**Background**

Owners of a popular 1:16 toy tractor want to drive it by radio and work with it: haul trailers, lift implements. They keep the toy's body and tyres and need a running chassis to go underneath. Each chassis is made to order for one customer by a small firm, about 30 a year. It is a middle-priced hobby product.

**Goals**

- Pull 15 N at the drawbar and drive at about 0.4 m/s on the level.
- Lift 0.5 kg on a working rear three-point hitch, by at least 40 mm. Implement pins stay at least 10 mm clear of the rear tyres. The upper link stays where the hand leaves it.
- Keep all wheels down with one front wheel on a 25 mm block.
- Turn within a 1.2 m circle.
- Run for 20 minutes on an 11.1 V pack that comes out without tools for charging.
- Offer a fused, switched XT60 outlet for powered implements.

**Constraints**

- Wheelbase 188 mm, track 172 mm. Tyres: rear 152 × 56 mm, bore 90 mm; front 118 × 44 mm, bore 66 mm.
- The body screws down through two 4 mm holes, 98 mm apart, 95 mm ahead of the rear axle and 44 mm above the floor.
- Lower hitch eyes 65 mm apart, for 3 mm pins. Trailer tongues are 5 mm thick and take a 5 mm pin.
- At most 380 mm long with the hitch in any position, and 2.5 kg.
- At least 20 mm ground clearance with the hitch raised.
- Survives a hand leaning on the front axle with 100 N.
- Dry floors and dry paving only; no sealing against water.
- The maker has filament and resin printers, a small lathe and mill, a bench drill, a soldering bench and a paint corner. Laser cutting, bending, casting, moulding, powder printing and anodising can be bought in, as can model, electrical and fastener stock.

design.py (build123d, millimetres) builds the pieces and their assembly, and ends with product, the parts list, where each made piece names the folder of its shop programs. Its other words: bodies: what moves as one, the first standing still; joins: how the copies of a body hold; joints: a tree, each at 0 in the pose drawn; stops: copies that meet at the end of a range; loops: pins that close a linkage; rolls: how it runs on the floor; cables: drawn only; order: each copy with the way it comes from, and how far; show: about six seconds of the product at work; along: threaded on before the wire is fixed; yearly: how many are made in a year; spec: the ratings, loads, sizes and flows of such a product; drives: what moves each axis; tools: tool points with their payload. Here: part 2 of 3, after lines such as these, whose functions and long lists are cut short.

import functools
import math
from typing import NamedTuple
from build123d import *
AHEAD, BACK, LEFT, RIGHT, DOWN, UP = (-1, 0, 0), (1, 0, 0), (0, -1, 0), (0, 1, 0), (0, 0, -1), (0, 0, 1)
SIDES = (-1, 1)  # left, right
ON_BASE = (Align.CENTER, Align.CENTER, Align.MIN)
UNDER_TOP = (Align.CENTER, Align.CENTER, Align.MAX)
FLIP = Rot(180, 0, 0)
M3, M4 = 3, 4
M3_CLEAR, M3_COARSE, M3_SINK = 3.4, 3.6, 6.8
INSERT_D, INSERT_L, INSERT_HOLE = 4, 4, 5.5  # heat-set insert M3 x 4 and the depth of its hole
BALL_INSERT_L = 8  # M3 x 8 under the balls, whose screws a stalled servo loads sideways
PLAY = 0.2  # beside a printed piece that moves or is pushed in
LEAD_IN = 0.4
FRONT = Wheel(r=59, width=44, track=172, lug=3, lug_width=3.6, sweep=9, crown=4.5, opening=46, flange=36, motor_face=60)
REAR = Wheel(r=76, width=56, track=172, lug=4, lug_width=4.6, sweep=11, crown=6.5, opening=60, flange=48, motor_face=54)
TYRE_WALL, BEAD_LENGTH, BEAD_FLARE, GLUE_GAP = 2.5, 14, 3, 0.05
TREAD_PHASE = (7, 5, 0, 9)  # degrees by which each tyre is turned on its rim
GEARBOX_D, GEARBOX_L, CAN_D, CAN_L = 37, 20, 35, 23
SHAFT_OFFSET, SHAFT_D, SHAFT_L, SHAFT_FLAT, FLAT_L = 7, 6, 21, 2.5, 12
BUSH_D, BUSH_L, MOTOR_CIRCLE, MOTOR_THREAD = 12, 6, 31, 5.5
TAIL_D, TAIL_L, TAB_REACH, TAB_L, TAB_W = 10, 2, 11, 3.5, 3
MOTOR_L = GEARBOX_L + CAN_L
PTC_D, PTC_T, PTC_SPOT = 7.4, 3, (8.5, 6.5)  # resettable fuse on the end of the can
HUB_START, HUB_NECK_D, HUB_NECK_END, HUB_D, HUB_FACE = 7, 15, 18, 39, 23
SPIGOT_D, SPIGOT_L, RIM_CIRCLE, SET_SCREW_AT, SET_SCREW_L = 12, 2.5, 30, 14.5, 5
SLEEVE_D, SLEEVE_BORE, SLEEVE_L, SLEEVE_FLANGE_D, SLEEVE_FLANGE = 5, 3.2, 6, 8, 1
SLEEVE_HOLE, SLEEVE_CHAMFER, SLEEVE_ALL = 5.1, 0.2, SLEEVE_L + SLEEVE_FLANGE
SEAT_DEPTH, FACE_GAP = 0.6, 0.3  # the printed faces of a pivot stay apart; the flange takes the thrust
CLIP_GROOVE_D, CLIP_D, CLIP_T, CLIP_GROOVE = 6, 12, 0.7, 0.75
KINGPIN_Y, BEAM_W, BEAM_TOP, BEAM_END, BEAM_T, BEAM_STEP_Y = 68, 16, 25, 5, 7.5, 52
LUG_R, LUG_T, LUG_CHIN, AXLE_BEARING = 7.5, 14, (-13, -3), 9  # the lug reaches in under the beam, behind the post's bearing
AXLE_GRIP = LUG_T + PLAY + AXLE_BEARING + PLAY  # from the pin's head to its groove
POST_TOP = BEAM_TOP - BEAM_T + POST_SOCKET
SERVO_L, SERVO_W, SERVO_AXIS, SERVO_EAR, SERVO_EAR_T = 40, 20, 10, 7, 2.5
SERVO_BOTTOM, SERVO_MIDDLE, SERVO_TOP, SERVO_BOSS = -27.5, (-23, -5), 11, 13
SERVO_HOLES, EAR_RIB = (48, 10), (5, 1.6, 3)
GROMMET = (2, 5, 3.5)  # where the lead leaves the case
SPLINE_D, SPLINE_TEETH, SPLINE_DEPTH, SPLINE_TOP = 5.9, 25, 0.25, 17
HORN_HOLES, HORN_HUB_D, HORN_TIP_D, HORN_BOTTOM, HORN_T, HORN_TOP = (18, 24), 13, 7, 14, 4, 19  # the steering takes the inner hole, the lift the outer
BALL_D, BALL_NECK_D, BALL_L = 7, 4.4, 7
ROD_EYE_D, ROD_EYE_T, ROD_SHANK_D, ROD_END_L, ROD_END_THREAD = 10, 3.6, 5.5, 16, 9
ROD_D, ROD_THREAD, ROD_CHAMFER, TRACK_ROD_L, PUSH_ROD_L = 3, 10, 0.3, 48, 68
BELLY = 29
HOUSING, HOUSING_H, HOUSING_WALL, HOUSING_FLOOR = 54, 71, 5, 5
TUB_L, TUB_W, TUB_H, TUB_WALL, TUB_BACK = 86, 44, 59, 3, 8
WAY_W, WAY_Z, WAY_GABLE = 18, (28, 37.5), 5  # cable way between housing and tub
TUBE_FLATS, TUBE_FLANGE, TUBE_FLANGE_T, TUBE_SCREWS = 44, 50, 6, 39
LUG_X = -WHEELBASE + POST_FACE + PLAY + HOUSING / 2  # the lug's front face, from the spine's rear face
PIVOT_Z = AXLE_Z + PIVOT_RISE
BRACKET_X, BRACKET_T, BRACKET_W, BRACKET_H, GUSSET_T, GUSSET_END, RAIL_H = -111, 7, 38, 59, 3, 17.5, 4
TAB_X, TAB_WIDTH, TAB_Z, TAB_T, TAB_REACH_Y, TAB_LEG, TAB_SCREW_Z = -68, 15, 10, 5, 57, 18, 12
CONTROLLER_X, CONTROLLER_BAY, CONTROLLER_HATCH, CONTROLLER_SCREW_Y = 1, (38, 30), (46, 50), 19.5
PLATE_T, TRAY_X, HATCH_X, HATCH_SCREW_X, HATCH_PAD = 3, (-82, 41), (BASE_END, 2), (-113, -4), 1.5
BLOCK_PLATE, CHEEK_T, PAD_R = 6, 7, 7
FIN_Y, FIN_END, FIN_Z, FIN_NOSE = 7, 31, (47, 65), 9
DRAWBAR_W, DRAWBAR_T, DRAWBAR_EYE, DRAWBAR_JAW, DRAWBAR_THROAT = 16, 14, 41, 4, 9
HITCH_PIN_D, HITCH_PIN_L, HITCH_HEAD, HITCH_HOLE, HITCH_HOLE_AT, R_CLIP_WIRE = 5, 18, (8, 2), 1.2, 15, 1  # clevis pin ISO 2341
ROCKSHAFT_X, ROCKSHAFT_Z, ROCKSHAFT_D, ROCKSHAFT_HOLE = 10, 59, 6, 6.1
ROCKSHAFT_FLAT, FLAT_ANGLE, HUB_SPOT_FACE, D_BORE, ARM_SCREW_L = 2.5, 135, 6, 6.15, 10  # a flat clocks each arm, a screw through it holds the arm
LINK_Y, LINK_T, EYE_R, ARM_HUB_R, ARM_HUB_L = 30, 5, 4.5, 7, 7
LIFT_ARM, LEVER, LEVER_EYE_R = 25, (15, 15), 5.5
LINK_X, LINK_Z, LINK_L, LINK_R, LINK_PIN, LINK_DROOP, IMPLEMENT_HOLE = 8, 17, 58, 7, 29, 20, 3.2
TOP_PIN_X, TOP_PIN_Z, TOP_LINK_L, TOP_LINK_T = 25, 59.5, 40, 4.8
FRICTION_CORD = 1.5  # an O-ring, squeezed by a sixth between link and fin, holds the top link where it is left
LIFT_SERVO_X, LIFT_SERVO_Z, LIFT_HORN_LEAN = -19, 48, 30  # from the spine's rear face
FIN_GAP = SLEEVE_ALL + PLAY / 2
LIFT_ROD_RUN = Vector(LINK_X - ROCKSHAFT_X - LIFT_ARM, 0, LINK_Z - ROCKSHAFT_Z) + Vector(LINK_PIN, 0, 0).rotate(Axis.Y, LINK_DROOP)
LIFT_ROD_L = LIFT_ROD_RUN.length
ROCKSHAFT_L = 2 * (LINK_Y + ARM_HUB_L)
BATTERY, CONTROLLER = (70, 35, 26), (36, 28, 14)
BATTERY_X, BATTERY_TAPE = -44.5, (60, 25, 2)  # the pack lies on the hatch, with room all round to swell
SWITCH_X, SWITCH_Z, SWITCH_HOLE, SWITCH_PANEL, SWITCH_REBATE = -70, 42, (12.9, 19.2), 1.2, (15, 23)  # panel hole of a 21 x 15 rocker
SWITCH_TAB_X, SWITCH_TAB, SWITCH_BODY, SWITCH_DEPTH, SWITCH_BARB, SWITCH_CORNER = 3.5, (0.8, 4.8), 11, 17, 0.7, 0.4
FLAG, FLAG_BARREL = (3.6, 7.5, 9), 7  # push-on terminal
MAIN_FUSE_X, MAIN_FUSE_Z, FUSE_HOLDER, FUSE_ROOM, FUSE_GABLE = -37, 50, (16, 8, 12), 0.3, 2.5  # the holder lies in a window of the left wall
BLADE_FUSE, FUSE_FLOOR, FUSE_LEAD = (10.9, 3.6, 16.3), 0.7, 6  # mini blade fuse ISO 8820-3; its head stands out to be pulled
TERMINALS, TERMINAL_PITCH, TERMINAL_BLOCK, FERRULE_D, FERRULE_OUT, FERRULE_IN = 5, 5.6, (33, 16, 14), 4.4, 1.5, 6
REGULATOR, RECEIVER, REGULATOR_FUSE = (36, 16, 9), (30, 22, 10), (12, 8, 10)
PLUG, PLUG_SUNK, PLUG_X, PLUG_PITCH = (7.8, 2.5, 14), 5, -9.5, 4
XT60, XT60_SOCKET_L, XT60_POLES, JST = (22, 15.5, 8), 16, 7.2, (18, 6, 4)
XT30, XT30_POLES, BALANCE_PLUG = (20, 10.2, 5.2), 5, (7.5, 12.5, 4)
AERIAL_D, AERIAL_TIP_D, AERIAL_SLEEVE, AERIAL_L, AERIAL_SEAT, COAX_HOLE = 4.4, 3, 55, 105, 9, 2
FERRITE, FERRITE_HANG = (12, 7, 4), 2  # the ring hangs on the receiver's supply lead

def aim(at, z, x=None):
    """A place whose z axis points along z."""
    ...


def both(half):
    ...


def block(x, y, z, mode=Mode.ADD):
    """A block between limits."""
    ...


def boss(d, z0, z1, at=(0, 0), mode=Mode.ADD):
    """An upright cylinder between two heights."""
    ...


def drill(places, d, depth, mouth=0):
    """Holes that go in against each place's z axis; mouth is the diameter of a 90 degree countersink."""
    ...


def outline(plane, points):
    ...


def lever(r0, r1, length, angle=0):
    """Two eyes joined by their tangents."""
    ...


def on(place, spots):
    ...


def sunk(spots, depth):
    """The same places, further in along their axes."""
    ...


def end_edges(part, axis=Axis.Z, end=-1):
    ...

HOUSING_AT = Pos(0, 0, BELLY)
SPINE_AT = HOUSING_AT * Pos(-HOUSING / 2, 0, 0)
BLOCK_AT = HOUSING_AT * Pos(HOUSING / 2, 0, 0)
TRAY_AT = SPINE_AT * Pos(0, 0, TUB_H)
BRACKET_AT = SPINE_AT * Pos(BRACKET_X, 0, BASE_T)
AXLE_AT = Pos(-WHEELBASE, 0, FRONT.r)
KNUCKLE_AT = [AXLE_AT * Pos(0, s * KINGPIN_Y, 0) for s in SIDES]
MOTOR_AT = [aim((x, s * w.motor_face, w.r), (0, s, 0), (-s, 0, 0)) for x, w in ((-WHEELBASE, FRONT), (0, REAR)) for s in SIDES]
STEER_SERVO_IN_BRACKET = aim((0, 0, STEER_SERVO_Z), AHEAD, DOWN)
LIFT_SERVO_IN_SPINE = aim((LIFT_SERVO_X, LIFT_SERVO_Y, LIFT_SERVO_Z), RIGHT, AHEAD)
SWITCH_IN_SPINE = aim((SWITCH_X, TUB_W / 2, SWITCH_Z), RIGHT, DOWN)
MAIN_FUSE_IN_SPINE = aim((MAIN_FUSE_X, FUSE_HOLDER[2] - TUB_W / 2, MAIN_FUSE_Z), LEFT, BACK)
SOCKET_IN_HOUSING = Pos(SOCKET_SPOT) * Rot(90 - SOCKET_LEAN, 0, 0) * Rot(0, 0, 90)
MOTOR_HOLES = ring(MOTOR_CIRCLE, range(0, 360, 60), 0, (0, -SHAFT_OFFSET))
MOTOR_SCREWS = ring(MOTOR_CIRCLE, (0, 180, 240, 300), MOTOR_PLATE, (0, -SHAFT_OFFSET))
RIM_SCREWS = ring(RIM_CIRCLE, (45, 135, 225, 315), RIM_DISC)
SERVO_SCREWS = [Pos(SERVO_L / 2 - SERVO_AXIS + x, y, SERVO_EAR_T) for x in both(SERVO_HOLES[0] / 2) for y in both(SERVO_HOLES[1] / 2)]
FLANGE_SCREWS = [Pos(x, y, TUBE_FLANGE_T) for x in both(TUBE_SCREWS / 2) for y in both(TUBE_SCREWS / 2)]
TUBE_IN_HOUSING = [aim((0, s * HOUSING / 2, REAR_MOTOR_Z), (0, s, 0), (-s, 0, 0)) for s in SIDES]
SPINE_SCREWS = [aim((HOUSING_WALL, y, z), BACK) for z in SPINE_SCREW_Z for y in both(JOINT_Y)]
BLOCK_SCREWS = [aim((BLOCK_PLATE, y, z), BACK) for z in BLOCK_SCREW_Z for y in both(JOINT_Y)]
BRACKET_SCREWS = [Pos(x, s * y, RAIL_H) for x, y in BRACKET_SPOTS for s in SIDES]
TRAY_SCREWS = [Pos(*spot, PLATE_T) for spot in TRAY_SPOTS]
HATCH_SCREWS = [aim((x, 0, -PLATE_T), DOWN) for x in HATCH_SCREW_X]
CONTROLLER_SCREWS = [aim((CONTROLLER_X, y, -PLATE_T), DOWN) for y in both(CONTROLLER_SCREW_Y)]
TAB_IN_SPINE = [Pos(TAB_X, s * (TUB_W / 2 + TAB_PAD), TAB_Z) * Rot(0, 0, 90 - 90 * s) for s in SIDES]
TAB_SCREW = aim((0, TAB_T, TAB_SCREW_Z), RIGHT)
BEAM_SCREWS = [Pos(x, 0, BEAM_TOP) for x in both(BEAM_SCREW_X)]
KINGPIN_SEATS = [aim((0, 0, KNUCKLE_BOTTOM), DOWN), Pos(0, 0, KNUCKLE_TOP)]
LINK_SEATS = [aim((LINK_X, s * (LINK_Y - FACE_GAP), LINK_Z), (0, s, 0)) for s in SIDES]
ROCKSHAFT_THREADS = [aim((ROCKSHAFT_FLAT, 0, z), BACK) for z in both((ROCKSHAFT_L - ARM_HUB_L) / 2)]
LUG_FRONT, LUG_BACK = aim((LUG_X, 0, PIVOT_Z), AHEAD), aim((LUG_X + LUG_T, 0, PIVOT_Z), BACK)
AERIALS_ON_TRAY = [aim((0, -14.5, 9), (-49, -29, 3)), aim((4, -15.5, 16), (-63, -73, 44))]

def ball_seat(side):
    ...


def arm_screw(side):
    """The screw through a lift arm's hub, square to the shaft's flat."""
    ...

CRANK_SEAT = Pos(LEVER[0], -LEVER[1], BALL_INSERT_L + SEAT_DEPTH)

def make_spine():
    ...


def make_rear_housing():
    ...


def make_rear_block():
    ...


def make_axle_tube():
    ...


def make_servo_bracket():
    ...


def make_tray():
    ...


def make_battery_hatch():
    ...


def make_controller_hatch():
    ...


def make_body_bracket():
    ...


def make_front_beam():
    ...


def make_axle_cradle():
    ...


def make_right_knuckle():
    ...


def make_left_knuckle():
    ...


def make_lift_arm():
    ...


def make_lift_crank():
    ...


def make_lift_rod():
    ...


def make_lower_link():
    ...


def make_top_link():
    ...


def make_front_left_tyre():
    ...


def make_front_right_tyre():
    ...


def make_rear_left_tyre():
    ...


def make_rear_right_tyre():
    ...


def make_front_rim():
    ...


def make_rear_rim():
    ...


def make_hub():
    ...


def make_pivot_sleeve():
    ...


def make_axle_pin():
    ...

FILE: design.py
def make_rockshaft():
    with BuildPart() as shaft:
        Cylinder(ROCKSHAFT_D / 2, ROCKSHAFT_L)
        chamfer(shaft.edges().filter_by(GeomType.CIRCLE), LEAD_IN)
        for s in SIDES:
            block((ROCKSHAFT_FLAT, ROCKSHAFT_D), both(ROCKSHAFT_D), (s * LINK_Y, s * ROCKSHAFT_L), Mode.SUBTRACT)
        drill(ROCKSHAFT_THREADS, M3, ROCKSHAFT_D)
    return shaft.part


def threaded_rod(length):
    with BuildPart() as rod:
        Cylinder(ROD_D / 2, length, align=ON_BASE)
        chamfer(rod.edges().filter_by(GeomType.CIRCLE), ROD_CHAMFER)
    return rod.part


def make_track_rod():
    return threaded_rod(TRACK_ROD_L)


def make_push_rod():
    return threaded_rod(PUSH_ROD_L)


# Bought drives
def make_gearmotor():
    centre, tail = (0, -SHAFT_OFFSET), -MOTOR_L
    with BuildPart() as motor:
        boss(GEARBOX_D, -GEARBOX_L, 0, centre)
        chamfer(motor.edges().filter_by(GeomType.CIRCLE), 0.5)
        boss(CAN_D, tail, -GEARBOX_L, centre)
        fillet(end_edges(motor, end=0), 1.5)
        boss(TAIL_D, tail - TAIL_L, tail, centre)
        boss(BUSH_D, 0, BUSH_L)
        for y in both(TAB_REACH):
            block(both(TAB_W / 2), (centre[1] + y - 0.25, centre[1] + y + 0.25), (tail - TAB_L, tail))
        drill([Pos(0, 0, BUSH_L)], SHAFT_D + 0.04, BUSH_L + 8)
        drill(MOTOR_HOLES, M3, MOTOR_THREAD)
    return motor.part


def make_motor_shaft():
    with BuildPart() as shaft:
        boss(SHAFT_D - 0.02, -8 + 0.05, SHAFT_L)
        chamfer(end_edges(shaft), LEAD_IN)
        block((SHAFT_FLAT, SHAFT_D), both(SHAFT_D), (SHAFT_L - FLAT_L, SHAFT_L), Mode.SUBTRACT)
    return shaft.part


# The servo's case is in three parts: moulded head and base, and an aluminium middle that cools its motor
def servo_section(z):
    with BuildSketch(Plane.XY.offset(z)) as sketch:
        with Locations((SERVO_L / 2 - SERVO_AXIS, 0)):
            RectangleRounded(SERVO_L, SERVO_W, 1.5)
    return sketch.sketch


def make_servo_head():
    with BuildPart() as head:
        extrude(servo_section(SERVO_MIDDLE[1]), SERVO_TOP - SERVO_MIDDLE[1])
        chamfer(end_edges(head), 0.8)
        with BuildSketch():
            with Locations((SERVO_L / 2 - SERVO_AXIS, 0)):
                RectangleRounded(SERVO_L + 2 * SERVO_EAR, SERVO_W - 1, 1.5)
        extrude(amount=SERVO_EAR_T)
        for s in SIDES:
            end = SERVO_L / 2 - SERVO_AXIS + s * SERVO_L / 2
            extrude(outline(Plane.XZ, [(end, SERVO_EAR_T), (end + s * EAR_RIB[0], SERVO_EAR_T), (end, SERVO_EAR_T + EAR_RIB[2])]), EAR_RIB[1] / 2, both=True)
        boss(HORN_HUB_D, SERVO_TOP, SERVO_BOSS)
        drill([Pos(0, 0, SERVO_BOSS)], SPLINE_D + 0.06, SERVO_BOSS - SERVO_EAR_T)
        drill(SERVO_SCREWS, M3_CLEAR, SERVO_EAR_T)
    return head.part


def make_servo_middle():
    with BuildPart() as middle:
        extrude(servo_section(SERVO_MIDDLE[0]), SERVO_MIDDLE[1] - SERVO_MIDDLE[0])
    return middle.part


def make_servo_base():
    with BuildPart() as base:
        extrude(servo_section(SERVO_BOTTOM), SERVO_MIDDLE[0] - SERVO_BOTTOM)
        chamfer(end_edges(base, end=0), 0.8)
        block((SERVO_L - SERVO_AXIS, SERVO_L - SERVO_AXIS + GROMMET[0]), both(GROMMET[1] / 2), (SERVO_MIDDLE[0] - GROMMET[2], SERVO_MIDDLE[0]))
    return base.part


def spline(z, grow):
    radii = [SPLINE_D / 2 + grow - SPLINE_DEPTH * (k % 2) for k in range(2 * SPLINE_TEETH)]
    return outline(Plane.XY.offset(z), [(r * math.cos(k * math.pi / SPLINE_TEETH), r * math.sin(k * math.pi / SPLINE_TEETH)) for k, r in enumerate(radii)])


def make_servo_output():
    with BuildPart() as output:
        boss(SPLINE_D, SERVO_EAR_T + 0.05, SERVO_BOSS)
        extrude(spline(SERVO_BOSS, -0.02), SPLINE_TOP - SERVO_BOSS, dir=UP)
        drill([Pos(0, 0, SPLINE_TOP)], M3, 7)
    return output.part


def make_servo_horn():
    with BuildPart() as horn:
        extrude(Pos(0, 0, HORN_TOP) * lever(HORN_HUB_D / 2, HORN_TIP_D / 2, HORN_HOLES[-1]), HORN_T, dir=DOWN)
        boss(HORN_HUB_D, HORN_BOTTOM, HORN_TOP)
        extrude(spline(HORN_BOTTOM, 0), SPLINE_TOP - HORN_BOTTOM, dir=UP, mode=Mode.SUBTRACT)
        drill([Pos(0, 0, HORN_TOP)], M3_CLEAR, HORN_T)
        drill([Pos(r, 0, HORN_TOP) for r in HORN_HOLES], M3, HORN_T)
    return horn.part


def make_rod_end():
    neck = ROD_END_L - ROD_END_THREAD
    with BuildPart() as end:
        section = [(BALL_D / 2, 0), (ROD_END_L, 0), (ROD_END_L, ROD_SHANK_D / 2), (neck, ROD_SHANK_D / 2), (neck - 2, ROD_EYE_T / 2 - 0.1), (BALL_D / 2, ROD_EYE_T / 2 - 0.1)]
        revolve(outline(Plane.XY, section), Axis.X)
        Cylinder(ROD_EYE_D / 2, ROD_EYE_T)
        Sphere(BALL_D / 2 + 0.04, mode=Mode.SUBTRACT)
        drill([aim((ROD_END_L, 0, 0), BACK)], M3, ROD_END_THREAD - 0.5)
    return end.part


def make_rod_ball():
    with BuildPart() as ball:
        Sphere(BALL_D / 2)
        Cylinder(BALL_NECK_D / 2, BALL_L)
        Cylinder((M3 + 0.1) / 2, BALL_L, mode=Mode.SUBTRACT)
    return ball.part


# Bought electrics
def pack(size, radius):
    with BuildPart() as unit:
        Box(*size, align=ON_BASE)
        fillet(unit.edges().filter_by(Axis.X), radius)
    return unit.part


def make_battery():
    return pack(BATTERY, 1.5)


def make_battery_tape():
    with BuildPart() as tape:
        Box(*BATTERY_TAPE, align=ON_BASE)
    return tape.part


def make_regulator():
    return pack(REGULATOR, 2)


def make_speed_controller():
    length, width, height = CONTROLLER
    with BuildPart() as unit:
        add(pack(CONTROLLER, 1))
        with Locations((0, 0, height)):
            with GridLocations(0, 3, 1, 8):
                Box(length / 3, 1.5, 8, mode=Mode.SUBTRACT)
    return unit.part


PLUG_SPOTS = [Pos(PLUG_X, (k - 1.5) * PLUG_PITCH, RECEIVER[2] - PLUG_SUNK) for k in range(4)]


def plug_section(grow):
    with BuildSketch() as sketch:
        Rectangle(PLUG[0] + grow, PLUG[1] + grow)
        chamfer(sketch.vertices().group_by(Axis.Y)[-1], 0.6)
    return sketch.sketch


def make_receiver():
    with BuildPart() as unit:
        Box(*RECEIVER, align=ON_BASE)
        fillet(unit.edges().filter_by(Axis.Z), 2)
        chamfer(end_edges(unit), 0.8)
        for spot in PLUG_SPOTS:
            extrude(spot * plug_section(-0.04), PLUG_SUNK, dir=UP, mode=Mode.SUBTRACT)
    return unit.part


def make_servo_plug():
    with BuildPart() as plug:
        extrude(plug_section(0), PLUG[2])
    return plug.part


FERRULE_SPOTS = [aim(((k - (TERMINALS - 1) / 2) * TERMINAL_PITCH, -TERMINAL_BLOCK[1] / 2, TERMINAL_BLOCK[2] / 2), LEFT) for k in range(TERMINALS)]


def make_terminal_block():
    length, depth, height = TERMINAL_BLOCK
    with BuildPart() as unit:
        section = [(-depth / 2, 0), (depth / 2, 0), (depth / 2, height - 2), (depth / 2 - 2, height), (-depth / 4, height), (-depth / 4, height - 3), (-depth / 2, height - 3)]
        extrude(outline(Plane.YZ, section), length / 2, both=True)
        fillet(unit.edges().filter_by(Axis.X), 0.6)
        drill(FERRULE_SPOTS, FERRULE_D - 1, FERRULE_IN)
        # The windows of the clamps' screws
        with Locations((0, 1 - depth / 4, height)):
            with GridLocations(TERMINAL_PITCH, 0, TERMINALS, 1):
                Box(3, 4, 2.5, align=UNDER_TOP, mode=Mode.SUBTRACT)
    return unit.part


def make_ferrule():
    with BuildPart() as ferrule:
        boss(FERRULE_D - 1, -FERRULE_IN, 0)
        boss(FERRULE_D, 0, FERRULE_OUT)
    return ferrule.part


def make_fuse_holder():
    with BuildPart() as holder:
        add(pack(FUSE_HOLDER, 1.5))
        with Locations((0, 0, FUSE_FLOOR)):
            Box(*BLADE_FUSE, align=ON_BASE)
    return holder.part


def make_regulator_fuse():
    return pack(REGULATOR_FUSE, 1.5)


def keyed_plug(length, width, height):
    """The shell of an XT plug, along x: two corners are cut off so that it mates one way only."""
    with BuildPart() as plug:
        with BuildSketch(Plane.YZ) as section:
            Rectangle(width, height)
            chamfer(section.vertices().group_by(Axis.X)[-1], height / 3)
        extrude(amount=length / 2, both=True)
        for z in both(height / 2):
            with Locations((0, -1, z)):
                with GridLocations(length / 2, 0, 2, 1):
                    Box(length / 4, width / 2, 1, mode=Mode.SUBTRACT)
    return plug.part


def make_battery_plug():
    return keyed_plug(*XT60)


def make_controller_plug():
    return keyed_plug(*XT30)


def make_power_socket():
    with BuildPart() as socket:
        with Locations((XT60_SOCKET_L / 2, 0, 0)):
            add(keyed_plug(XT60_SOCKET_L, *XT60[1:]))
        drill([aim((XT60_SOCKET_L, y, 0), BACK) for y in both(XT60_POLES / 2)], 3.5, XT60_SOCKET_L / 2)
    return socket.part


def make_balance_plug():
    return pack(BALANCE_PLUG, 0.5)


def make_motor_fuse():
    with BuildPart() as disc:
        boss(PTC_D, 0, PTC_T)
        fillet(disc.edges().filter_by(GeomType.CIRCLE), 1)
    return disc.part


def make_jst_plug():
    return pack(JST, 0.5)


def aerial(length):
    with BuildPart() as whip:
        boss(AERIAL_D, 0, AERIAL_SLEEVE)
        if length > AERIAL_SLEEVE:
            boss(AERIAL_TIP_D, AERIAL_SLEEVE, length)
        fillet(end_edges(whip), 1)
    return whip.part


def make_short_aerial():
    return aerial(AERIAL_SLEEVE)


def make_long_aerial():
    return aerial(AERIAL_L)


def make_ferrite_ring():
    with BuildPart() as core:
        Cylinder(FERRITE[0] / 2, FERRITE[2])
        Cylinder(FERRITE[1] / 2, FERRITE[2], mode=Mode.SUBTRACT)
        fillet(core.edges().filter_by(GeomType.CIRCLE), 0.8)
    return core.part


def make_switch():
    with BuildPart() as switch:
        block(both(10.5), both(7.5), (0, 2))
        block(both(9.5), both(6.35), (-SWITCH_BODY, 0))
        fillet(switch.edges().filter_by(Axis.Z), 2 * SWITCH_CORNER)
        extrude(outline(Plane.XZ, [(-8.3, 2), (8.3, 2), (8.3, 5), (-8.3, 3)]), 5, both=True)
        for s in SIDES:
            catch = -SWITCH_PANEL - GLUE_GAP
            extrude(outline(Plane.XZ, [(s * 9.5, catch), (s * (9.5 + SWITCH_BARB), catch), (s * 9.5, 3 - SWITCH_BODY)]), 3, both=True)
            with Locations((s * SWITCH_TAB_X, 0, -SWITCH_DEPTH)):
                Box(*SWITCH_TAB, SWITCH_DEPTH - SWITCH_BODY, align=ON_BASE)
    return switch.part


def make_flag_terminal():
    """It is pushed onto a tab along z; its lead leaves along y."""
    thick, width, length = FLAG
    with BuildPart() as flag:
        Box(*FLAG, align=UNDER_TOP)
        with Locations(aim((0, 0, thick / 2 - length + PLAY), RIGHT)):
            Cylinder(thick / 2 - PLAY / 2, FLAG_BARREL, align=ON_BASE)
        Box(SWITCH_TAB[0] - 0.04, SWITCH_TAB[1] + PLAY, SWITCH_DEPTH - SWITCH_BODY, align=UNDER_TOP, mode=Mode.SUBTRACT)
    return flag.part


# Standard parts
def hex_socket(across, top, depth):
    with BuildSketch(Plane.XY.offset(top)) as socket:
        RegularPolygon(across / 2, 6, major_radius=False)
    extrude(socket.sketch, -depth, mode=Mode.SUBTRACT)


def shank(d, length):
    with BuildPart() as part:
        boss(d, -length, 0)
        chamfer(end_edges(part, end=0), 0.12 * d)
    return part.part


@functools.cache
def make_cap_screw(length):
    with BuildPart() as screw:
        add(shank(M3, length))
        boss(5.5, 0, 3)
        chamfer(end_edges(screw), 0.25)
        hex_socket(2.5, 3, 1.65)
    return screw.part


@functools.cache
def make_button_screw(length):
    with BuildPart() as screw:
        add(shank(M3, length))
        with BuildSketch(Plane.XZ):
            with BuildLine():
                Polyline((1.15, 1.65), (0, 1.65), (0, 0), (2.85, 0), (2.85, 0.25))
                RadiusArc((2.85, 0.25), (1.15, 1.65), -3.3)
            make_face()
        revolve(axis=Axis.Z)
        hex_socket(2, 1.65, 1)
    return screw.part


@functools.cache
def make_sunk_screw(length):
    with BuildPart() as screw:
        add(shank(M3, length))
        Cone(M3 / 2, 3.36, 1.86, align=UNDER_TOP)
        hex_socket(2, 0, 1.3)
    return screw.part


def make_thumb_screw():
    with BuildPart() as screw:
        boss(12, 0, 2.5)
        chamfer(screw.edges().filter_by(GeomType.CIRCLE), 0.3)
        with PolarLocations(6, 30):
            Box(0.4, 0.4, 2.5, rotation=(0, 0, 45), align=ON_BASE, mode=Mode.SUBTRACT)
        add(shank(M3, 8))
    return screw.part


def make_tapping_screw():
    with BuildPart() as screw:
        revolve(outline(Plane.XZ, [(0, -9.5), (0.3, -9.5), (1.45, -7.2), (1.45, 0), (2.75, 0), (2.75, 1.4), (1.8, 2.4), (0, 2.4)]), Axis.Z)
        for x, y in ((1.4, 0.35), (0.35, 1.4)):
            block(both(x), both(y), (1.1, 2.4), Mode.SUBTRACT)
    return screw.part


def make_set_screw():
    with BuildPart() as screw:
        add(shank(M4, SET_SCREW_L))
        hex_socket(2, 0, 1.5)
    return screw.part


def make_lock_nut():
    across, hexagon, height = 5.5, 2.4, 4
    with BuildPart() as nut:
        with BuildSketch():
            RegularPolygon(across / 2, 6, major_radius=False)
        extrude(amount=hexagon)
        with Locations((0, 0, hexagon)):
            Cone(0.47 * across, 0.4 * across, height - hexagon, align=ON_BASE)
        boss(M3, 0, height, mode=Mode.SUBTRACT)
    return nut.part


def make_thin_nut():
    with BuildPart() as nut:
        with BuildSketch():
            RegularPolygon(5.5 / 2, 6, major_radius=False)
            Circle(M3 / 2, mode=Mode.SUBTRACT)
        extrude(amount=1.5)
    return nut.part


def make_friction_ring():
    with BuildPart() as seal:
        Torus((SLEEVE_D + FRICTION_CORD) / 2, FRICTION_CORD / 2)
    return seal.part


@functools.cache
def make_insert(length):
    with BuildPart() as insert:
        boss(INSERT_D, -length, 0)
        boss(M3, -length, 0, mode=Mode.SUBTRACT)
    return insert.part


def make_axle_clip():
    with BuildPart() as clip:
        boss(CLIP_D, 0, CLIP_T)
        boss(CLIP_GROOVE_D, 0, CLIP_T, mode=Mode.SUBTRACT)
        block((0, CLIP_D), both(0.43 * CLIP_GROOVE_D), (0, CLIP_T), Mode.SUBTRACT)
    return clip.part


def make_hitch_pin():
    with BuildPart() as pin:
        boss(HITCH_PIN_D, -HITCH_PIN_L, 0)
        boss(HITCH_HEAD[0], 0, HITCH_HEAD[1])
        chamfer([*end_edges(pin), *end_edges(pin, end=0)], 0.8)
        drill([aim((0, HITCH_PIN_D / 2, -HITCH_HOLE_AT), RIGHT)], HITCH_HOLE, HITCH_PIN_D)
    return pin.part


def make_hitch_clip():
    """An R-clip: the straight leg lies in the pin's hole, the bowed one round the pin."""
    hug = (HITCH_PIN_D + R_CLIP_WIRE) / 2
    with BuildPart() as clip:
        with BuildLine() as path:
            Line((0, -2 * hug), (0, 3 * hug))
            ThreePointArc((0, 3 * hug), (hug, 4 * hug), (2 * hug, 3 * hug))
            Spline((2 * hug, 3 * hug), (0.7 * hug, hug), (hug, 0), (0.7 * hug, -hug), (1.2 * hug, -2 * hug), tangents=[LEFT, LEFT, LEFT, LEFT, (1, -1, 0)])
        with BuildSketch(Plane(origin=(0, -2 * hug, 0), z_dir=RIGHT)):
            Circle(R_CLIP_WIRE / 2)
        sweep(path=path.wire())
    return clip.part


# Places of the moving pieces
TUBE_AT = on(HOUSING_AT, TUBE_IN_HOUSING)
RIM_AT = [motor * Pos(0, 0, HUB_FACE) for motor in MOTOR_AT]
TYRE_AT = [motor * Pos(0, 0, w.track / 2 - w.motor_face) * Rot(0, 0, phase) for motor, w, phase in zip(MOTOR_AT, (FRONT, FRONT, REAR, REAR), TREAD_PHASE)]
PIVOT_AT = SPINE_AT * LUG_BACK * FLIP
CLIP_AT = SPINE_AT * aim((LUG_X + LUG_T - AXLE_GRIP, 0, PIVOT_Z), AHEAD, DOWN)
KINGPIN_AT = sunk([knuckle * spot for knuckle in KNUCKLE_AT for spot in KINGPIN_SEATS], SEAT_DEPTH)
SERVO_AT = [BRACKET_AT * STEER_SERVO_IN_BRACKET, SPINE_AT * LIFT_SERVO_IN_SPINE]
HORN_AT = [SERVO_AT[0], SERVO_AT[1] * Rot(0, 0, 90 + LIFT_HORN_LEAN)]
ROCKSHAFT_AT = BLOCK_AT * aim((ROCKSHAFT_X, 0, ROCKSHAFT_Z), RIGHT, BACK) * Rot(0, 0, -FLAT_ANGLE)
ARM_AT = [BLOCK_AT * aim((ROCKSHAFT_X, s * LINK_Y, ROCKSHAFT_Z), (0, s, 0), BACK) for s in SIDES]
ARM_SCREW_AT = [arm * arm_screw(s) for arm, s in zip(ARM_AT, SIDES)]
LINK_AT = [BLOCK_AT * aim((LINK_X, s * LINK_Y, LINK_Z), (0, s, 0), BACK) * Rot(0, 0, s * LINK_DROOP) for s in SIDES]
LINK_PIN_AT = on(BLOCK_AT, sunk(LINK_SEATS, SEAT_DEPTH))
LIFT_ROD_AT = [BLOCK_AT * aim((ROCKSHAFT_X + LIFT_ARM, s * (LINK_Y - FACE_GAP - LINK_T), ROCKSHAFT_Z), (0, s, 0), LIFT_ROD_RUN) for s in SIDES]
LIFT_PIN_AT = [rod * Pos(x, 0, LINK_T - SEAT_DEPTH) for x in (0, LIFT_ROD_L) for rod in LIFT_ROD_AT]
HITCH_PIN_AT = BLOCK_AT * Pos(DRAWBAR_EYE, 0, DRAWBAR_T)
TOP_PIN_AT = BLOCK_AT * aim((TOP_PIN_X, 0, TOP_PIN_Z), RIGHT, DOWN)
STUD_AT = sunk([KNUCKLE_AT[0] * ball_seat(-1), KNUCKLE_AT[1] * ball_seat(1), ARM_AT[1] * CRANK_SEAT], SEAT_DEPTH)  # each ball stands on its insert
HORN_STUD_AT = [horn * Pos(r, 0, HORN_TOP) for horn, r in zip(HORN_AT, HORN_HOLES)]
# Left track rod, right track rod, push rod: the ball on the horn, then the ball at the other end
BALL_AT = [stud * Pos(0, 0, lift * BALL_L) for stud, lift in ((HORN_STUD_AT[0], 0.5), (STUD_AT[0], 0.5), (HORN_STUD_AT[0], 1.5), (STUD_AT[1], 0.5), (HORN_STUD_AT[1], 0.5), (STUD_AT[2], 0.5))]


def point(place, *at):
    return (place * Pos(*at or (0, 0, 0))).position


def way(place, along=UP):
    return point(place, *along) - point(place)


def rod_end_at(ball, other):
    along = (other.position - ball.position).normalized()
    return aim(ball.position, way(ball) - along * way(ball).dot(along), along)


def rod_at(number, length):
    a, b = BALL_AT[2 * number].position, BALL_AT[2 * number + 1].position
    return aim((a + b) / 2, b - a) * Pos(0, 0, -length / 2)


ROD_END_AT = [rod_end_at(ball, BALL_AT[k + 1 - 2 * (k % 2)]) for k, ball in enumerate(BALL_AT)]

# Places of the electrics; what lies on the tray is taped down
TRAY_TOP = BELLY + TUB_H + PLATE_T
TAPE_AT = SPINE_AT * Pos(BATTERY_X, 0, 0)
BATTERY_AT = TAPE_AT * Pos(0, 0, BATTERY_TAPE[2])
CONTROLLER_AT = HOUSING_AT * Pos(CONTROLLER_X, 0, HATCH_PAD)
SWITCH_AT = SPINE_AT * SWITCH_IN_SPINE
FLAG_AT = [SWITCH_AT * Pos(x, 0, -SWITCH_BODY) * Rot(0, 0, 180) for x in both(SWITCH_TAB_X)]
MAIN_FUSE_AT = SPINE_AT * MAIN_FUSE_IN_SPINE
# The leads of the front motors leave rearward, those of the rear motors forward
LEAD_SIDE = [round(way(motor, BACK).X) * (1 if k < 2 else -1) for k, motor in enumerate(MOTOR_AT)]
PTC_AT = [motor * Pos(side * PTC_SPOT[0], PTC_SPOT[1] - SHAFT_OFFSET, -MOTOR_L - PTC_T) for motor, side in zip(MOTOR_AT, LEAD_SIDE)]
TERMINAL_AT = [Pos(-91.5, 19, TRAY_TOP) * Rot(0, 0, -7), Pos(-69.5, -8.5, TRAY_TOP) * Rot(0, 0, -106)]
FERRULE_AT = [place * spot for place in TERMINAL_AT for spot in FERRULE_SPOTS]
REGULATOR_AT = Pos(-41.5, 9.5, TRAY_TOP) * Rot(0, 0, 56)
RECEIVER_AT = Pos(0.5, 0, TRAY_TOP)
PLUG_AT = on(RECEIVER_AT, PLUG_SPOTS)
FUSE_AT = Pos(-55, -13.5, TRAY_TOP) * Rot(0, 0, 60)
XT60_AT = aim((-91, -12, 68), LEFT, BACK)  # on edge above the pack; its leads let it come out through the hatch
BALANCE_AT = Pos(-126, 5, 36)
SOCKET_AT = HOUSING_AT * SOCKET_IN_HOUSING
XT30_AT = aim((-1, 16, 105), LEFT, BACK)
JST_AT = aim((-44, -TUB_W / 2, 70), LEFT, BACK)
AERIAL_AT = on(TRAY_AT, AERIALS_ON_TRAY)
FERRITE_AT = aim((18, -4, 109), (-1, 1, 0.5), (-1, -1, 0))

if __name__ == "__main__":
    insert, pivot_sleeve, hub, motor, shaft = make_insert(INSERT_L), make_pivot_sleeve(), make_hub(), make_gearmotor(), make_motor_shaft()
    tube, tab, front_rim, rear_rim = make_axle_tube(), make_body_bracket(), make_front_rim(), make_rear_rim()
    head, middle, base, output, horn = make_servo_head(), make_servo_middle(), make_servo_base(), make_servo_output(), make_servo_horn()
    rod_end, ball, track_rod, lift_rod, link = make_rod_end(), make_rod_ball(), make_track_rod(), make_lift_rod(), make_lower_link()
    tapping, set_screw, thumb_screw, thin_nut = make_tapping_screw(), make_set_screw(), make_thumb_screw(), make_thin_nut()
    terminal_block, ferrule, plug = make_terminal_block(), make_ferrule(), make_servo_plug()
    motor_fuse, flag = make_motor_fuse(), make_flag_terminal()
    tab_screws = [SPINE_AT * place * TAB_SCREW for place in TAB_IN_SPINE]
    hatch_screws = on(SPINE_AT, HATCH_SCREWS) + on(HOUSING_AT, CONTROLLER_SCREWS)
    flange_screws = [place * spot for place in TUBE_AT for spot in FLANGE_SCREWS]
    assembly = Compound(children=[
        SPINE_AT * make_spine(),  # Spine-1
        HOUSING_AT * make_rear_housing(),  # Rear housing-1
        BLOCK_AT * make_rear_block(),  # Rear block-1
        *[place * tube for place in TUBE_AT],  # Axle tube
        BRACKET_AT * make_servo_bracket(),  # Servo bracket-1
        TRAY_AT * make_tray(),  # Tray-1
        SPINE_AT * make_battery_hatch(),  # Battery hatch-1
        HOUSING_AT * make_controller_hatch(),  # Controller hatch-1
        *[place * tab for place in on(SPINE_AT, TAB_IN_SPINE)],  # Body bracket
        AXLE_AT * make_front_beam(),  # Front beam-1
        AXLE_AT * make_axle_cradle(),  # Axle cradle-1
        KNUCKLE_AT[0] * make_left_knuckle(),  # Left knuckle-1
        KNUCKLE_AT[1] * make_right_knuckle(),  # Right knuckle-1
        PIVOT_AT * make_axle_pin(),  # Axle pin-1
        CLIP_AT * make_axle_clip(),  # Axle clip-1
        *[place * FLIP * pivot_sleeve for place in sunk(KINGPIN_AT + LINK_PIN_AT + LIFT_PIN_AT, -SLEEVE_ALL)],  # Pivot sleeve

        TOP_PIN_AT * Pos(0, 0, -SLEEVE_ALL / 2) * pivot_sleeve,  # Pivot sleeve-11
        *[place * motor for place in MOTOR_AT[:2]],  # Front gearmotor
        *[place * shaft for place in MOTOR_AT[:2]],  # Front motor shaft
        *[place * motor for place in MOTOR_AT[2:]],  # Rear gearmotor
        *[place * shaft for place in MOTOR_AT[2:]],  # Rear motor shaft
        *[place * hub for place in MOTOR_AT],  # Hub
        *[place * front_rim for place in RIM_AT[:2]],  # Front rim
        *[place * rear_rim for place in RIM_AT[2:]],  # Rear rim
        TYRE_AT[0] * make_front_left_tyre(),  # Front left tyre-1
        TYRE_AT[1] * make_front_right_tyre(),  # Front right tyre-1
        TYRE_AT[2] * make_rear_left_tyre(),  # Rear left tyre-1
        TYRE_AT[3] * make_rear_right_tyre(),  # Rear right tyre-1
        *[place * head for place in SERVO_AT],  # Servo head
        *[place * middle for place in SERVO_AT],  # Servo middle case
        *[place * base for place in SERVO_AT],  # Servo base
        *[place * output for place in HORN_AT],  # Servo output
        *[place * horn for place in HORN_AT],  # Servo horn
        *[rod_at(k, TRACK_ROD_L) * track_rod for k in (0, 1)],  # Track rod
        rod_at(2, PUSH_ROD_L) * make_push_rod(),  # Push rod-1
        *[place * rod_end for place in ROD_END_AT],  # Rod end
        *[place * ball for place in BALL_AT],  # Rod end ball
        *[place * aim((ROD_END_L, 0, 0), BACK, RIGHT) * thin_nut for place in ROD_END_AT],  # Jam nut
        ROCKSHAFT_AT * make_rockshaft(),  # Rockshaft-1
        ARM_AT[0] * make_lift_arm(),  # Lift arm-1
        ARM_AT[1] * make_lift_crank(),  # Lift crank-1
        *[place * lift_rod for place in LIFT_ROD_AT],  # Lift rod
        *[place * link for place in LINK_AT],  # Lower link
        TOP_PIN_AT * Pos(0, 0, SLEEVE_FLANGE - SLEEVE_ALL / 2) * make_top_link(),  # Top link-1
        TOP_PIN_AT * Pos(0, 0, (SLEEVE_FLANGE + TOP_LINK_T + (FIN_GAP - SLEEVE_ALL) / 2) / 2) * make_friction_ring(),  # Friction ring-1
        HITCH_PIN_AT * make_hitch_pin(),  # Hitch pin-1
        HITCH_PIN_AT * Pos(0, 0, -HITCH_HOLE_AT) * make_hitch_clip(),  # Hitch clip-1
        TAPE_AT * make_battery_tape(),  # Battery tape-1
        BATTERY_AT * make_battery(),  # Battery-1
        CONTROLLER_AT * make_speed_controller(),  # Speed controller-1
        SWITCH_AT * make_switch(),  # Main switch-1
        *[place * flag for place in FLAG_AT],  # Flag terminal
        MAIN_FUSE_AT * make_fuse_holder(),  # Fuse holder-1
        *[place * motor_fuse for place in PTC_AT],  # Motor fuse
        *[place * terminal_block for place in TERMINAL_AT],  # Terminal block
        *[place * ferrule for place in FERRULE_AT],  # Ferrule
        REGULATOR_AT * make_regulator(),  # Regulator-1
        RECEIVER_AT * make_receiver(),  # Receiver-1
        *[place * plug for place in PLUG_AT],  # Servo plug
        FUSE_AT * make_regulator_fuse(),  # Regulator fuse-1
        XT60_AT * make_battery_plug(),  # Battery plug-1
        BALANCE_AT * make_balance_plug(),  # Balance plug-1
        SOCKET_AT * make_power_socket(),  # Power socket-1
        XT30_AT * make_controller_plug(),  # Controller plug-1
        JST_AT * make_jst_plug(),  # JST plug-1
        AERIAL_AT[0] * make_short_aerial(),  # Short aerial-1
        AERIAL_AT[1] * make_long_aerial(),  # Long aerial-1
        FERRITE_AT * make_ferrite_ring(),  # Ferrite ring-1
        *[place * make_cap_screw(10) for place in on(SPINE_AT, SPINE_SCREWS)],  # Spine screw
        *[place * insert for place in on(SPINE_AT, sunk(SPINE_SCREWS, HOUSING_WALL))],  # Spine insert
        *[place * make_cap_screw(10) for place in on(BLOCK_AT, BLOCK_SCREWS)],  # Block screw
        *[place * insert for place in on(BLOCK_AT, sunk(BLOCK_SCREWS, BLOCK_PLATE))],  # Block insert
        *[place * make_cap_screw(10) for place in flange_screws],  # Flange screw
        *[place * insert for place in sunk(flange_screws, TUBE_FLANGE_T)],  # Flange insert
        *[place * make_cap_screw(8) for place in on(BRACKET_AT, BRACKET_SCREWS)],  # Bracket screw
        *[place * insert for place in on(BRACKET_AT, sunk(BRACKET_SCREWS, RAIL_H))],  # Bracket insert
        *[place * make_sunk_screw(8) for place in on(TRAY_AT, TRAY_SCREWS)],  # Tray screw
        *[place * insert for place in on(TRAY_AT, sunk(TRAY_SCREWS, PLATE_T))],  # Tray insert
        *[place * thumb_screw for place in hatch_screws[:2]],  # Thumb screw
        *[place * make_sunk_screw(8) for place in hatch_screws[2:]],  # Hatch screw
        *[place * insert for place in sunk(hatch_screws, PLATE_T)],  # Hatch insert
        *[place * make_cap_screw(10) for place in tab_screws],  # Tab screw
        *[place * insert for place in sunk(tab_screws, TAB_T)],  # Tab insert
        *[place * make_button_screw(10) for place in on(AXLE_AT, BEAM_SCREWS)],  # Beam screw
        *[place * insert for place in on(AXLE_AT, sunk(BEAM_SCREWS, BEAM_TOP - POST_TOP))],  # Beam insert
        *[place * make_button_screw(12) for place in sunk(KINGPIN_AT, -SLEEVE_ALL)],  # Kingpin screw
        *[place * insert for place in KINGPIN_AT],  # Kingpin insert
        *[place * make_button_screw(12) for place in sunk(LINK_PIN_AT, -SLEEVE_ALL)],  # Link screw
        *[place * insert for place in LINK_PIN_AT],  # Link insert
        *[place * make_button_screw(14) for place in sunk(STUD_AT + HORN_STUD_AT[1:], -BALL_L)],  # Ball screw
        *[place * make_insert(BALL_INSERT_L) for place in STUD_AT],  # Ball insert
        HORN_STUD_AT[0] * Pos(0, 0, 2 * BALL_L) * make_button_screw(18),  # Track rod screw-1
        *[place * spot * make_cap_screw(8) for place in MOTOR_AT for spot in MOTOR_SCREWS],  # Motor screw
        *[place * spot * make_button_screw(8) for place in RIM_AT for spot in RIM_SCREWS],  # Rim screw
        *[place * aim((SHAFT_FLAT + SET_SCREW_L, 0, SET_SCREW_AT), BACK) * set_screw for place in MOTOR_AT],  # Set screw
        *[place * spot * tapping for place in SERVO_AT for spot in SERVO_SCREWS],  # Servo screw
        *[place * Pos(0, 0, HORN_TOP) * make_button_screw(8) for place in HORN_AT],  # Horn screw
        *[place * make_cap_screw(12) for place in sunk(LIFT_PIN_AT, -SLEEVE_ALL)],  # Lift pin screw
        *[place * insert for place in LIFT_PIN_AT],  # Lift pin insert
        TOP_PIN_AT * Pos(0, 0, -FIN_Y) * FLIP * make_button_screw(20),  # Top link screw-1
        TOP_PIN_AT * Pos(0, 0, FIN_Y) * make_lock_nut(),  # Top link nut-1
        *[place * make_cap_screw(ARM_SCREW_L) for place in ARM_SCREW_AT],  # Arm screw
    ])


def copies(piece, *numbers):
    """Names of copies: one number, or the first and the last."""
    return [f"{piece}-{k}" for k in range(numbers[0], numbers[-1] + 1)]


def four(piece, k):
    """The k-th set of four screws, counted from 0."""
    return copies(piece, 4 * k + 1, 4 * k + 4)


def put(names, side=None, travel=30):
    step = {"put": [names] if isinstance(names, str) else list(names)}
    return step if side is None else {**step, "from": [round(v, 4) for v in side], "travel": travel}


def group(name, steps, side, travel):
    return [{"group": name, "steps": steps}, put("@" + name, side, travel)]


def made(folder, material="PETG", finish="black plastic", **more):
    return {"folder": folder, "material": material, "finish": finish, **more}


def unit(name, finish, material, grams, **more):
    return {"bought": name, "finish": finish, "material": material, "grams": grams, **more}


def thread(place, d, length, male=False):
    return {"male": male, "d": d, "pitch": {M3: 0.5, M4: 0.7}[d], "from": list(point(place)), "to": list(point(place, 0, 0, -length))}


def rod_threads(length):
    return [thread(FLIP, M3, ROD_THREAD, male=True), thread(Pos(0, 0, length), M3, ROD_THREAD, male=True)]


def hinge(name, parent, body, place, axis, **more):
    return {"name": name, "type": "hinge", "on": parent, "moves": body, "at": list(point(place)), "axis": list(axis), **more}


HANDS = ("left", "right")
CORNERS = ("front left", "front right", "rear left", "rear right")
TYRES = [f"{corner.capitalize()} tyre-1" for corner in CORNERS]
MOTORS, SHAFTS, RIMS = (copies(f"Front {piece}", 1, 2) + copies(f"Rear {piece}", 1, 2) for piece in ("gearmotor", "motor shaft", "rim"))
KNUCKLES, ARMS = ["Left knuckle-1", "Right knuckle-1"], ["Lift arm-1", "Lift crank-1"]
RODS, ROD_BODIES = ["Track rod-1", "Track rod-2", "Push rod-1"], ["left track rod", "right track rod", "push rod"]
MOTOR_THREADS = [thread(spot, M3, MOTOR_THREAD) for spot in MOTOR_HOLES]
FRONT_UNIT, REAR_UNIT = (f"37 mm spur gear motor 12 V 6000 rpm {ratio}:1, 0.6 A rated, 3 A stall, with 100 nF suppressor" for ratio in (75, 100))
SERVO_UNIT = "standard digital servo 6 V 20 kg cm, metal gears, 2 A stall"
ROD_END_UNIT = "ball rod end M3"
TYRE_UNITS = [f"1:16 model tractor tyre {2 * w.r} x {w.width}, {hand}, hard rubber 90 Shore A" for w in (FRONT, REAR) for hand in HANDS]
STEER_RANGE, LIFT_RANGE, TOP_LINK_RANGE = 40, (-37, 9), (-18, 200)


def drive_steps(k, carrier):
    """A gearmotor and its hub go onto their knuckle or axle tube."""
    out = way(MOTOR_AT[k])
    return [*carrier, put([MOTORS[k], SHAFTS[k]], -out, 60), put(f"Motor fuse-{k + 1}", -out, 10), put(four("Motor screw", k), out), put(f"Hub-{k + 1}", out), put(f"Set screw-{k + 1}", way(MOTOR_AT[k], BACK), 10)]


def knuckle_steps(k):
    return [put(KNUCKLES[k]), put(f"Kingpin insert-{2 * k + 1}", DOWN, 10), put([f"Kingpin insert-{2 * k + 2}", f"Ball insert-{k + 1}"], UP, 10)]


def servo_steps(k, side):
    out = way(SERVO_AT[k])
    case = [f"Servo {piece}-{k + 1}" for piece in ("head", "middle case", "base", "output")]
    return [put(case, side, 50), put(four("Servo screw", k), out), put(f"Servo horn-{k + 1}", out, 10), put(f"Horn screw-{k + 1}", out, 12)]


def rod_steps(k):
    steps = [put(RODS[k])]
    for n in (2 * k + 1, 2 * k + 2):
        out = -way(ROD_END_AT[n - 1], BACK)
        steps += [put(f"Jam nut-{n}", out, 12), put([f"Rod end-{n}", f"Rod end ball-{n}"], out, 12)]
    return steps


def lift_steps(k):
    out = Vector(0, SIDES[k], 0)
    pins = (k + 1, k + 3)
    return [
        put(ARMS[k], out) if k == 0 else put("@crank", out), put(f"Arm screw-{k + 1}", way(ARM_SCREW_AT[k]), 16),
        put(f"Lower link-{k + 1}", out), put(f"Pivot sleeve-{k + 5}", out), put(f"Link screw-{k + 1}", out),
        *group(f"{HANDS[k]} lift rod", [put(f"Lift rod-{k + 1}"), put([f"Lift pin insert-{n}" for n in pins], out, 10)], BACK, 50),
        *(step for n in pins for step in (put(f"Pivot sleeve-{n + 6}", out), put(f"Lift pin screw-{n}", out)))]


def wheel_steps(k):
    out = way(MOTOR_AT[k])
    return [*group(f"{CORNERS[k]} wheel", [put(RIMS[k]), put(TYRES[k], -out, 70)], out, 70), put(four("Rim screw", k), out, 50)]


def route(*corners):
    """A wire through corners, each rounded as widely as its neighbours allow. A corner is a point on the frame, or (body, point)."""
    bodies, spots = zip(*((c[0], Vector(c[1])) if isinstance(c, tuple) and isinstance(c[0], str) else ("frame", Vector(c)) for c in corners))
    legs = [b - a for a, b in zip(spots, spots[1:])]
    turns = [0, *(math.tan(math.radians(a.get_angle(b)) / 2) + 0.01 for a, b in zip(legs, legs[1:])), 0]
    radii = [leg.length / (turns[k] + turns[k + 1] or 1) for k, leg in enumerate(legs)]
    through = [(bodies[0], spots[0], legs[0].normalized())]
    for k in range(1, len(legs)):
        reach = min(radii[k - 1], radii[k]) * turns[k]
        for heading, sign in ((legs[k - 1].normalized(), -1), (legs[k].normalized(), 1)):
            spot = spots[k] + heading * sign * reach
            if min((spot - through[-1][1]).length, (spot - spots[-1]).length) > 2:
                through.append((bodies[k], spot, heading))
    return [*through, (bodies[-1], spots[-1], legs[-1].normalized())]


def wire(d, colour, through):
    return {"d": d, "finish": f"{colour} rubber", "through": [[body, [round(v, 2) for v in spot], [round(v, 3) for v in heading]] for body, spot, heading in through]}


def flat_lead(colours, through, across=BACK):
    """Thin wires side by side."""
    across, sides = Vector(across), []
    for _, _, heading in through:
        across = (across - heading * across.dot(heading)).normalized()
        sides.append(across * THIN_WIRE)
    return [wire(THIN_WIRE, colour, [(body, spot + side * (k - (len(colours) - 1) / 2), heading) for (body, spot, heading), side in zip(through, sides)]) for k, colour in enumerate(colours)]


def leave(place, at, along, reach):
    """A wire's end on a part, and its first corner."""
    return [point(place, *at), point(place, *at) + way(place, along) * reach]


def motor_tag(k, upper):
    return point(MOTOR_AT[k], LEAD_SIDE[k] * TAB_W / 2, (TAB_REACH if upper else -TAB_REACH) - SHAFT_OFFSET, -MOTOR_L - PTC_T / 2)


def on_motor(k, spots):
    return [(f"{HANDS[k]} knuckle", spot) for spot in spots] if k < 2 else spots


def motor_tab(k, upper):
    """A motor's lead starts at the lower tag, or at the resettable fuse that hangs on the upper one."""
    start = point(PTC_AT[k], LEAD_SIDE[k] * PTC_D / 2, 0, PTC_T / 2) if upper else motor_tag(k, False)
    reach = (22 if k < 2 else 14) - upper * PTC_SPOT[0]
    return on_motor(k, [start, start + way(MOTOR_AT[k], (LEAD_SIDE[k], 0, 0)) * reach])


def fuse_leg(k):
    tag, middle = motor_tag(k, True), point(PTC_AT[k], 0, 0, PTC_T / 2)
    return route(*on_motor(k, [tag, middle + (tag - middle).normalized() * PTC_D / 2]))


def motor_sleeve(k, upper):
    (body, tag), (_, corner) = motor_tab(k, upper)
    return route((body, tag), (body, tag + (corner - tag) / 3))


def terminal(n, reach=5.5):
    return leave(FERRULE_AT[n], (0, 0, FERRULE_OUT), UP, reach)[::-1]


def receiver_plug(n, reach=12):
    return leave(PLUG_AT[n], (0, 0, PLUG[2]), UP, reach)


def controller(x, y, z):
    return [(x, y, BELLY + HATCH_PAD + CONTROLLER[2]), (x, y, z)]


def servo_lead(k, reach):
    return leave(SERVO_AT[k], (SERVO_L - SERVO_AXIS + GROMMET[0], 0, SERVO_MIDDLE[0] - GROMMET[2] / 2), BACK, reach)[::-1]


def battery(y, z, reach):
    return leave(BATTERY_AT, (-BATTERY[0] / 2, y, z), AHEAD, reach)


def xt60(end, pole, reach):
    return leave(XT60_AT, (end * XT60[0] / 2, pole * XT60_POLES / 2, 0), (end, 0, 0), reach)


def xt30(end, pole, reach):
    return leave(XT30_AT, (end * XT30[0] / 2, pole * XT30_POLES / 2, 0), (end, 0, 0), reach)


def socket(pole, reach):
    return leave(SOCKET_AT, (0, pole * XT60_POLES / 2, 0), AHEAD, reach)


def fuse(place, size, end, reach):
    return leave(place, (end * size[0] / 2, 0, size[2] - FUSE_LEAD), (end, 0, 0), reach)


def switch_flag(k, reach):
    return leave(FLAG_AT[k], (0, FLAG_BARREL, FLAG[0] / 2 - FLAG[2] + PLAY), RIGHT, reach)


def jst(end, reach):
    return leave(JST_AT, (end * JST[0] / 2, 0, JST[2] / 2), (end, 0, 0), reach)


def coax(k):
    start, heading = point(AERIAL_AT[k]), -way(AERIAL_AT[k])
    return route(start, start + heading * ((point(RECEIVER_AT).X - RECEIVER[0] / 2 - start.X) / heading.X))


BATTERY_WIRE, FEED_WIRE, MOTOR_WIRE, SHRINK_SLEEVE, THIN_WIRE = 2.4, 2, 1.7, 2.5, 1.1  # wires of 1.5, 1, 0.5 and 0.25 mm2
RED, BLACK, ORANGE, YELLOW, BROWN, WHITE = "#d8301c", "black", "#f07818", "#f2b01e", "#6b3018", "white"
LOW, HIGH, OUTER = BELLY + WAY_Z[0] + 4.5, BELLY + WAY_Z[1] - 2, WAY_W / 2 - 2.4  # the two rows of wires under the lift servo

# Rails
#   11.1 V, 45 A from the pack: XT60 plug in the bay, 10 A fuse beside it, 16 A main switch on push-on terminals, then the XT60
#     power socket for an implement, and from its cups the XT30 plug of the speed controller. Switch and plug cut every drive.
#     Running takes 3.4 A; all six drives stalled take 14.4 A, which opens the fuses.
#   Motor rail, 0 to 11.1 V either way, 40 A from the controller: terminal block 1 (+) and 2 (-), then four gearmotors in parallel,
#     0.6 A rated and 3 A stall each, the left ones wired in reverse. On each a resettable fuse (0.9 A hold) ends a stall within about 10 s.
#   6 V, 5 A from the regulator, which takes 2.4 A at most from the power socket's cups through a 3 A fuse and the JST plug:
#     the receiver, and through it two servos of 2 A stall.
# The pack comes out on its hatch, without a tool, to be charged through its XT60 and balance plugs.
# Receiver: plug 1 steering servo, 2 controller (throttle; neutral on loss of signal), 3 lift servo, 4 supply.
CABLES = [
    # The pack's own leads, from its front end
    wire(BATTERY_WIRE, RED, route(*battery(-12, 17, 9), *xt60(-1, -1, 13.5)[::-1])),
    wire(BATTERY_WIRE, BLACK, route(*battery(-12, 14, 14), *xt60(-1, 1, 18.5)[::-1])),
    *flat_lead((RED, YELLOW, WHITE, BLACK), route(point(BATTERY_AT, -BATTERY[0] / 2, 5, 7), point(BALANCE_AT, BALANCE_PLUG[0] / 2, 0, BALANCE_PLUG[2] / 2)), RIGHT),
    # Battery plug, in a loop that lets it out of the bay, to fuse, switch, power socket and controller
    wire(BATTERY_WIRE, RED, route(*xt60(1, -1, 10), (-58, -16, 64), (-40, -16, 64), *fuse(MAIN_FUSE_AT, FUSE_HOLDER, 1, 16)[::-1])),
    wire(BATTERY_WIRE, RED, route(*fuse(MAIN_FUSE_AT, FUSE_HOLDER, -1, 13), *switch_flag(0, 10)[::-1])),
    wire(BATTERY_WIRE, RED, route(*switch_flag(1, 8), (-77, 3, 111), (-64, 22, 112), (-45, 16, 106), *socket(1, 9)[::-1])),
    wire(BATTERY_WIRE, BLACK, route(*xt60(1, 1, 10), (-57, -12, 71), (-42, -11, 71), (-41, -12, 87), (-97, -14, 84), (-95, -9, 111), (-54, 18, 116), (-41, 11, 107), *socket(-1, 9)[::-1])),
    wire(BATTERY_WIRE, RED, route(*socket(1, 15), *xt30(-1, -1, 9)[::-1])),
    wire(BATTERY_WIRE, BLACK, route(*socket(-1, 9), *xt30(-1, 1, 8)[::-1])),
    wire(BATTERY_WIRE, RED, route(*xt30(1, -1, 8), (17, 6, 80), *controller(15, 6, 60)[::-1])),
    wire(BATTERY_WIRE, BLACK, route(*xt30(1, 1, 11), (20, 9, 80), *controller(18, 9, 60)[::-1])),
    # Controller to terminal blocks
    wire(FEED_WIRE, RED, route(*controller(-15, 1, LOW - 7), (-15, 1, LOW), (-82, 1, LOW), *terminal(4, 6))),
    wire(FEED_WIRE, BLACK, route(*controller(-15, -2, LOW - 7), (-15, -2, LOW), (-80, -2, LOW), (-88, -7, 77), *terminal(9, 6))),
    # Rear motors
    wire(MOTOR_WIRE, RED, route(*motor_tab(3, True), (-17, OUTER, HIGH), (-60, OUTER, HIGH), (-90, 0, HIGH), *terminal(3))),
    wire(MOTOR_WIRE, BLACK, route(*motor_tab(3, False), (-19, OUTER, LOW), (-74, OUTER, LOW), (-85, -1, LOW + 2), *terminal(7))),
    wire(MOTOR_WIRE, BLACK, route(*motor_tab(2, True), (-20, -OUTER, HIGH), (-59, -OUTER, HIGH), (-83, -6, HIGH), (-85, -7, 75), *terminal(8))),
    wire(MOTOR_WIRE, RED, route(*motor_tab(2, False), (-20, -OUTER, LOW), (-60, -OUTER, LOW), (-95, -2, LOW), *terminal(2))),
    # Front motors, in loops that leave slack for lock and rock
    wire(MOTOR_WIRE, RED, route(*motor_tab(0, False), ("left knuckle", (-155, -28, 59)), (-134, -40, 66), (-114, -38, 77), (-110, -25, 102), (-109, 0, 101), (-116, 18, 103), (-127, 9, 108), (-119, -11, 111), (-105, -17, 105), *terminal(0, 12))),
    wire(MOTOR_WIRE, BLACK, route(*motor_tab(0, True), ("left knuckle", (-154, -26, 62)), (-134, -37.5, 65), (-112, -36, 76), (-107, -24, 104), (-111, -1, 104), (-116, 15, 106), (-125, 7, 111), (-115, -8, 114), (-92, -1, 111), *terminal(6, 12))),
    wire(MOTOR_WIRE, RED, route(*motor_tab(1, True), ("right knuckle", (-155, 27, 59)), (-132, 27, 62), (-125, 41, 87), (-87, 47, 119), (-87, 22, 130), (-95, -1, 121), *terminal(1, 9))),
    wire(MOTOR_WIRE, BLACK, route(*motor_tab(1, False), ("right knuckle", (-155, 27, 53)), (-131, 27, 61), (-123, 40, 85), (-86, 45, 117), (-85, 22, 127), (-81, 6, 119), *terminal(5))),
    # Shrink sleeves keep the bending away from the front motors' solder tags
    *(wire(SHRINK_SLEEVE, BLACK, motor_sleeve(k, upper)) for k in (0, 1) for upper in (False, True)),
    # The short legs between the motors' tags and their resettable fuses
    *(wire(THIN_WIRE, BLACK, fuse_leg(k)) for k in range(4)),
    # Power socket to the 3 A fuse, the JST plug and the regulator; regulator through the ferrite ring to the receiver
    wire(FEED_WIRE, RED, route(*socket(1, 9), (-42, 6, 112), *leave(FUSE_AT, (3, 0, REGULATOR_FUSE[2]), UP, 10)[::-1])),
    wire(THIN_WIRE, RED, route(*fuse(FUSE_AT, REGULATOR_FUSE, -1, 7), (-61, -44, 88), (-76, -50, 86), (-87, -41, 85), (-84, -25, 71), *jst(-1, 16)[::-1])),
    wire(THIN_WIRE, BLACK, route(*socket(-1, 13), (-46, -10, 103), (-60, -27, 100), (-60, -43, 89), (-76, -50, 88), (-89, -40, 90), (-82, -29, 88), *jst(-1, 14)[::-1])),
    *flat_lead((RED, BLACK), route(*jst(1, 5), (-30, -24, 90), (-36, -27, 103), (-42, -18, 108), *leave(REGULATOR_AT, (-12, -REGULATOR[1] / 2, 4), LEFT, 6)[::-1]), RIGHT),
    *flat_lead((WHITE, RED), route(*receiver_plug(3, 9), (-1, 9, 119), *(point(FERRITE_AT, 0, FERRITE_HANG, z) for z in (9, -9)), (12, -19, 112), (-17, -14, 123),
                                   (-35, -7, 117), (-53, 15, 110), (-70, 15, 110), (-64, 33, 103), *leave(REGULATOR_AT, (12, REGULATOR[1] / 2, 5), RIGHT, 7)[::-1])),
    # Signal leads and aerials
    *flat_lead((YELLOW, RED, BROWN), route(*receiver_plug(0, 14), (3, 5, 125), (1, 21, 121), (-24, 19, 119), (-33, -5, 123), (-53, -28, 110), (-88, -21, 110), (-102, -10, 117), (-110, 10, 116), (-109, 12, 89), (-116, 12, 77), (-113, 12, 54), *servo_lead(0, 6))),
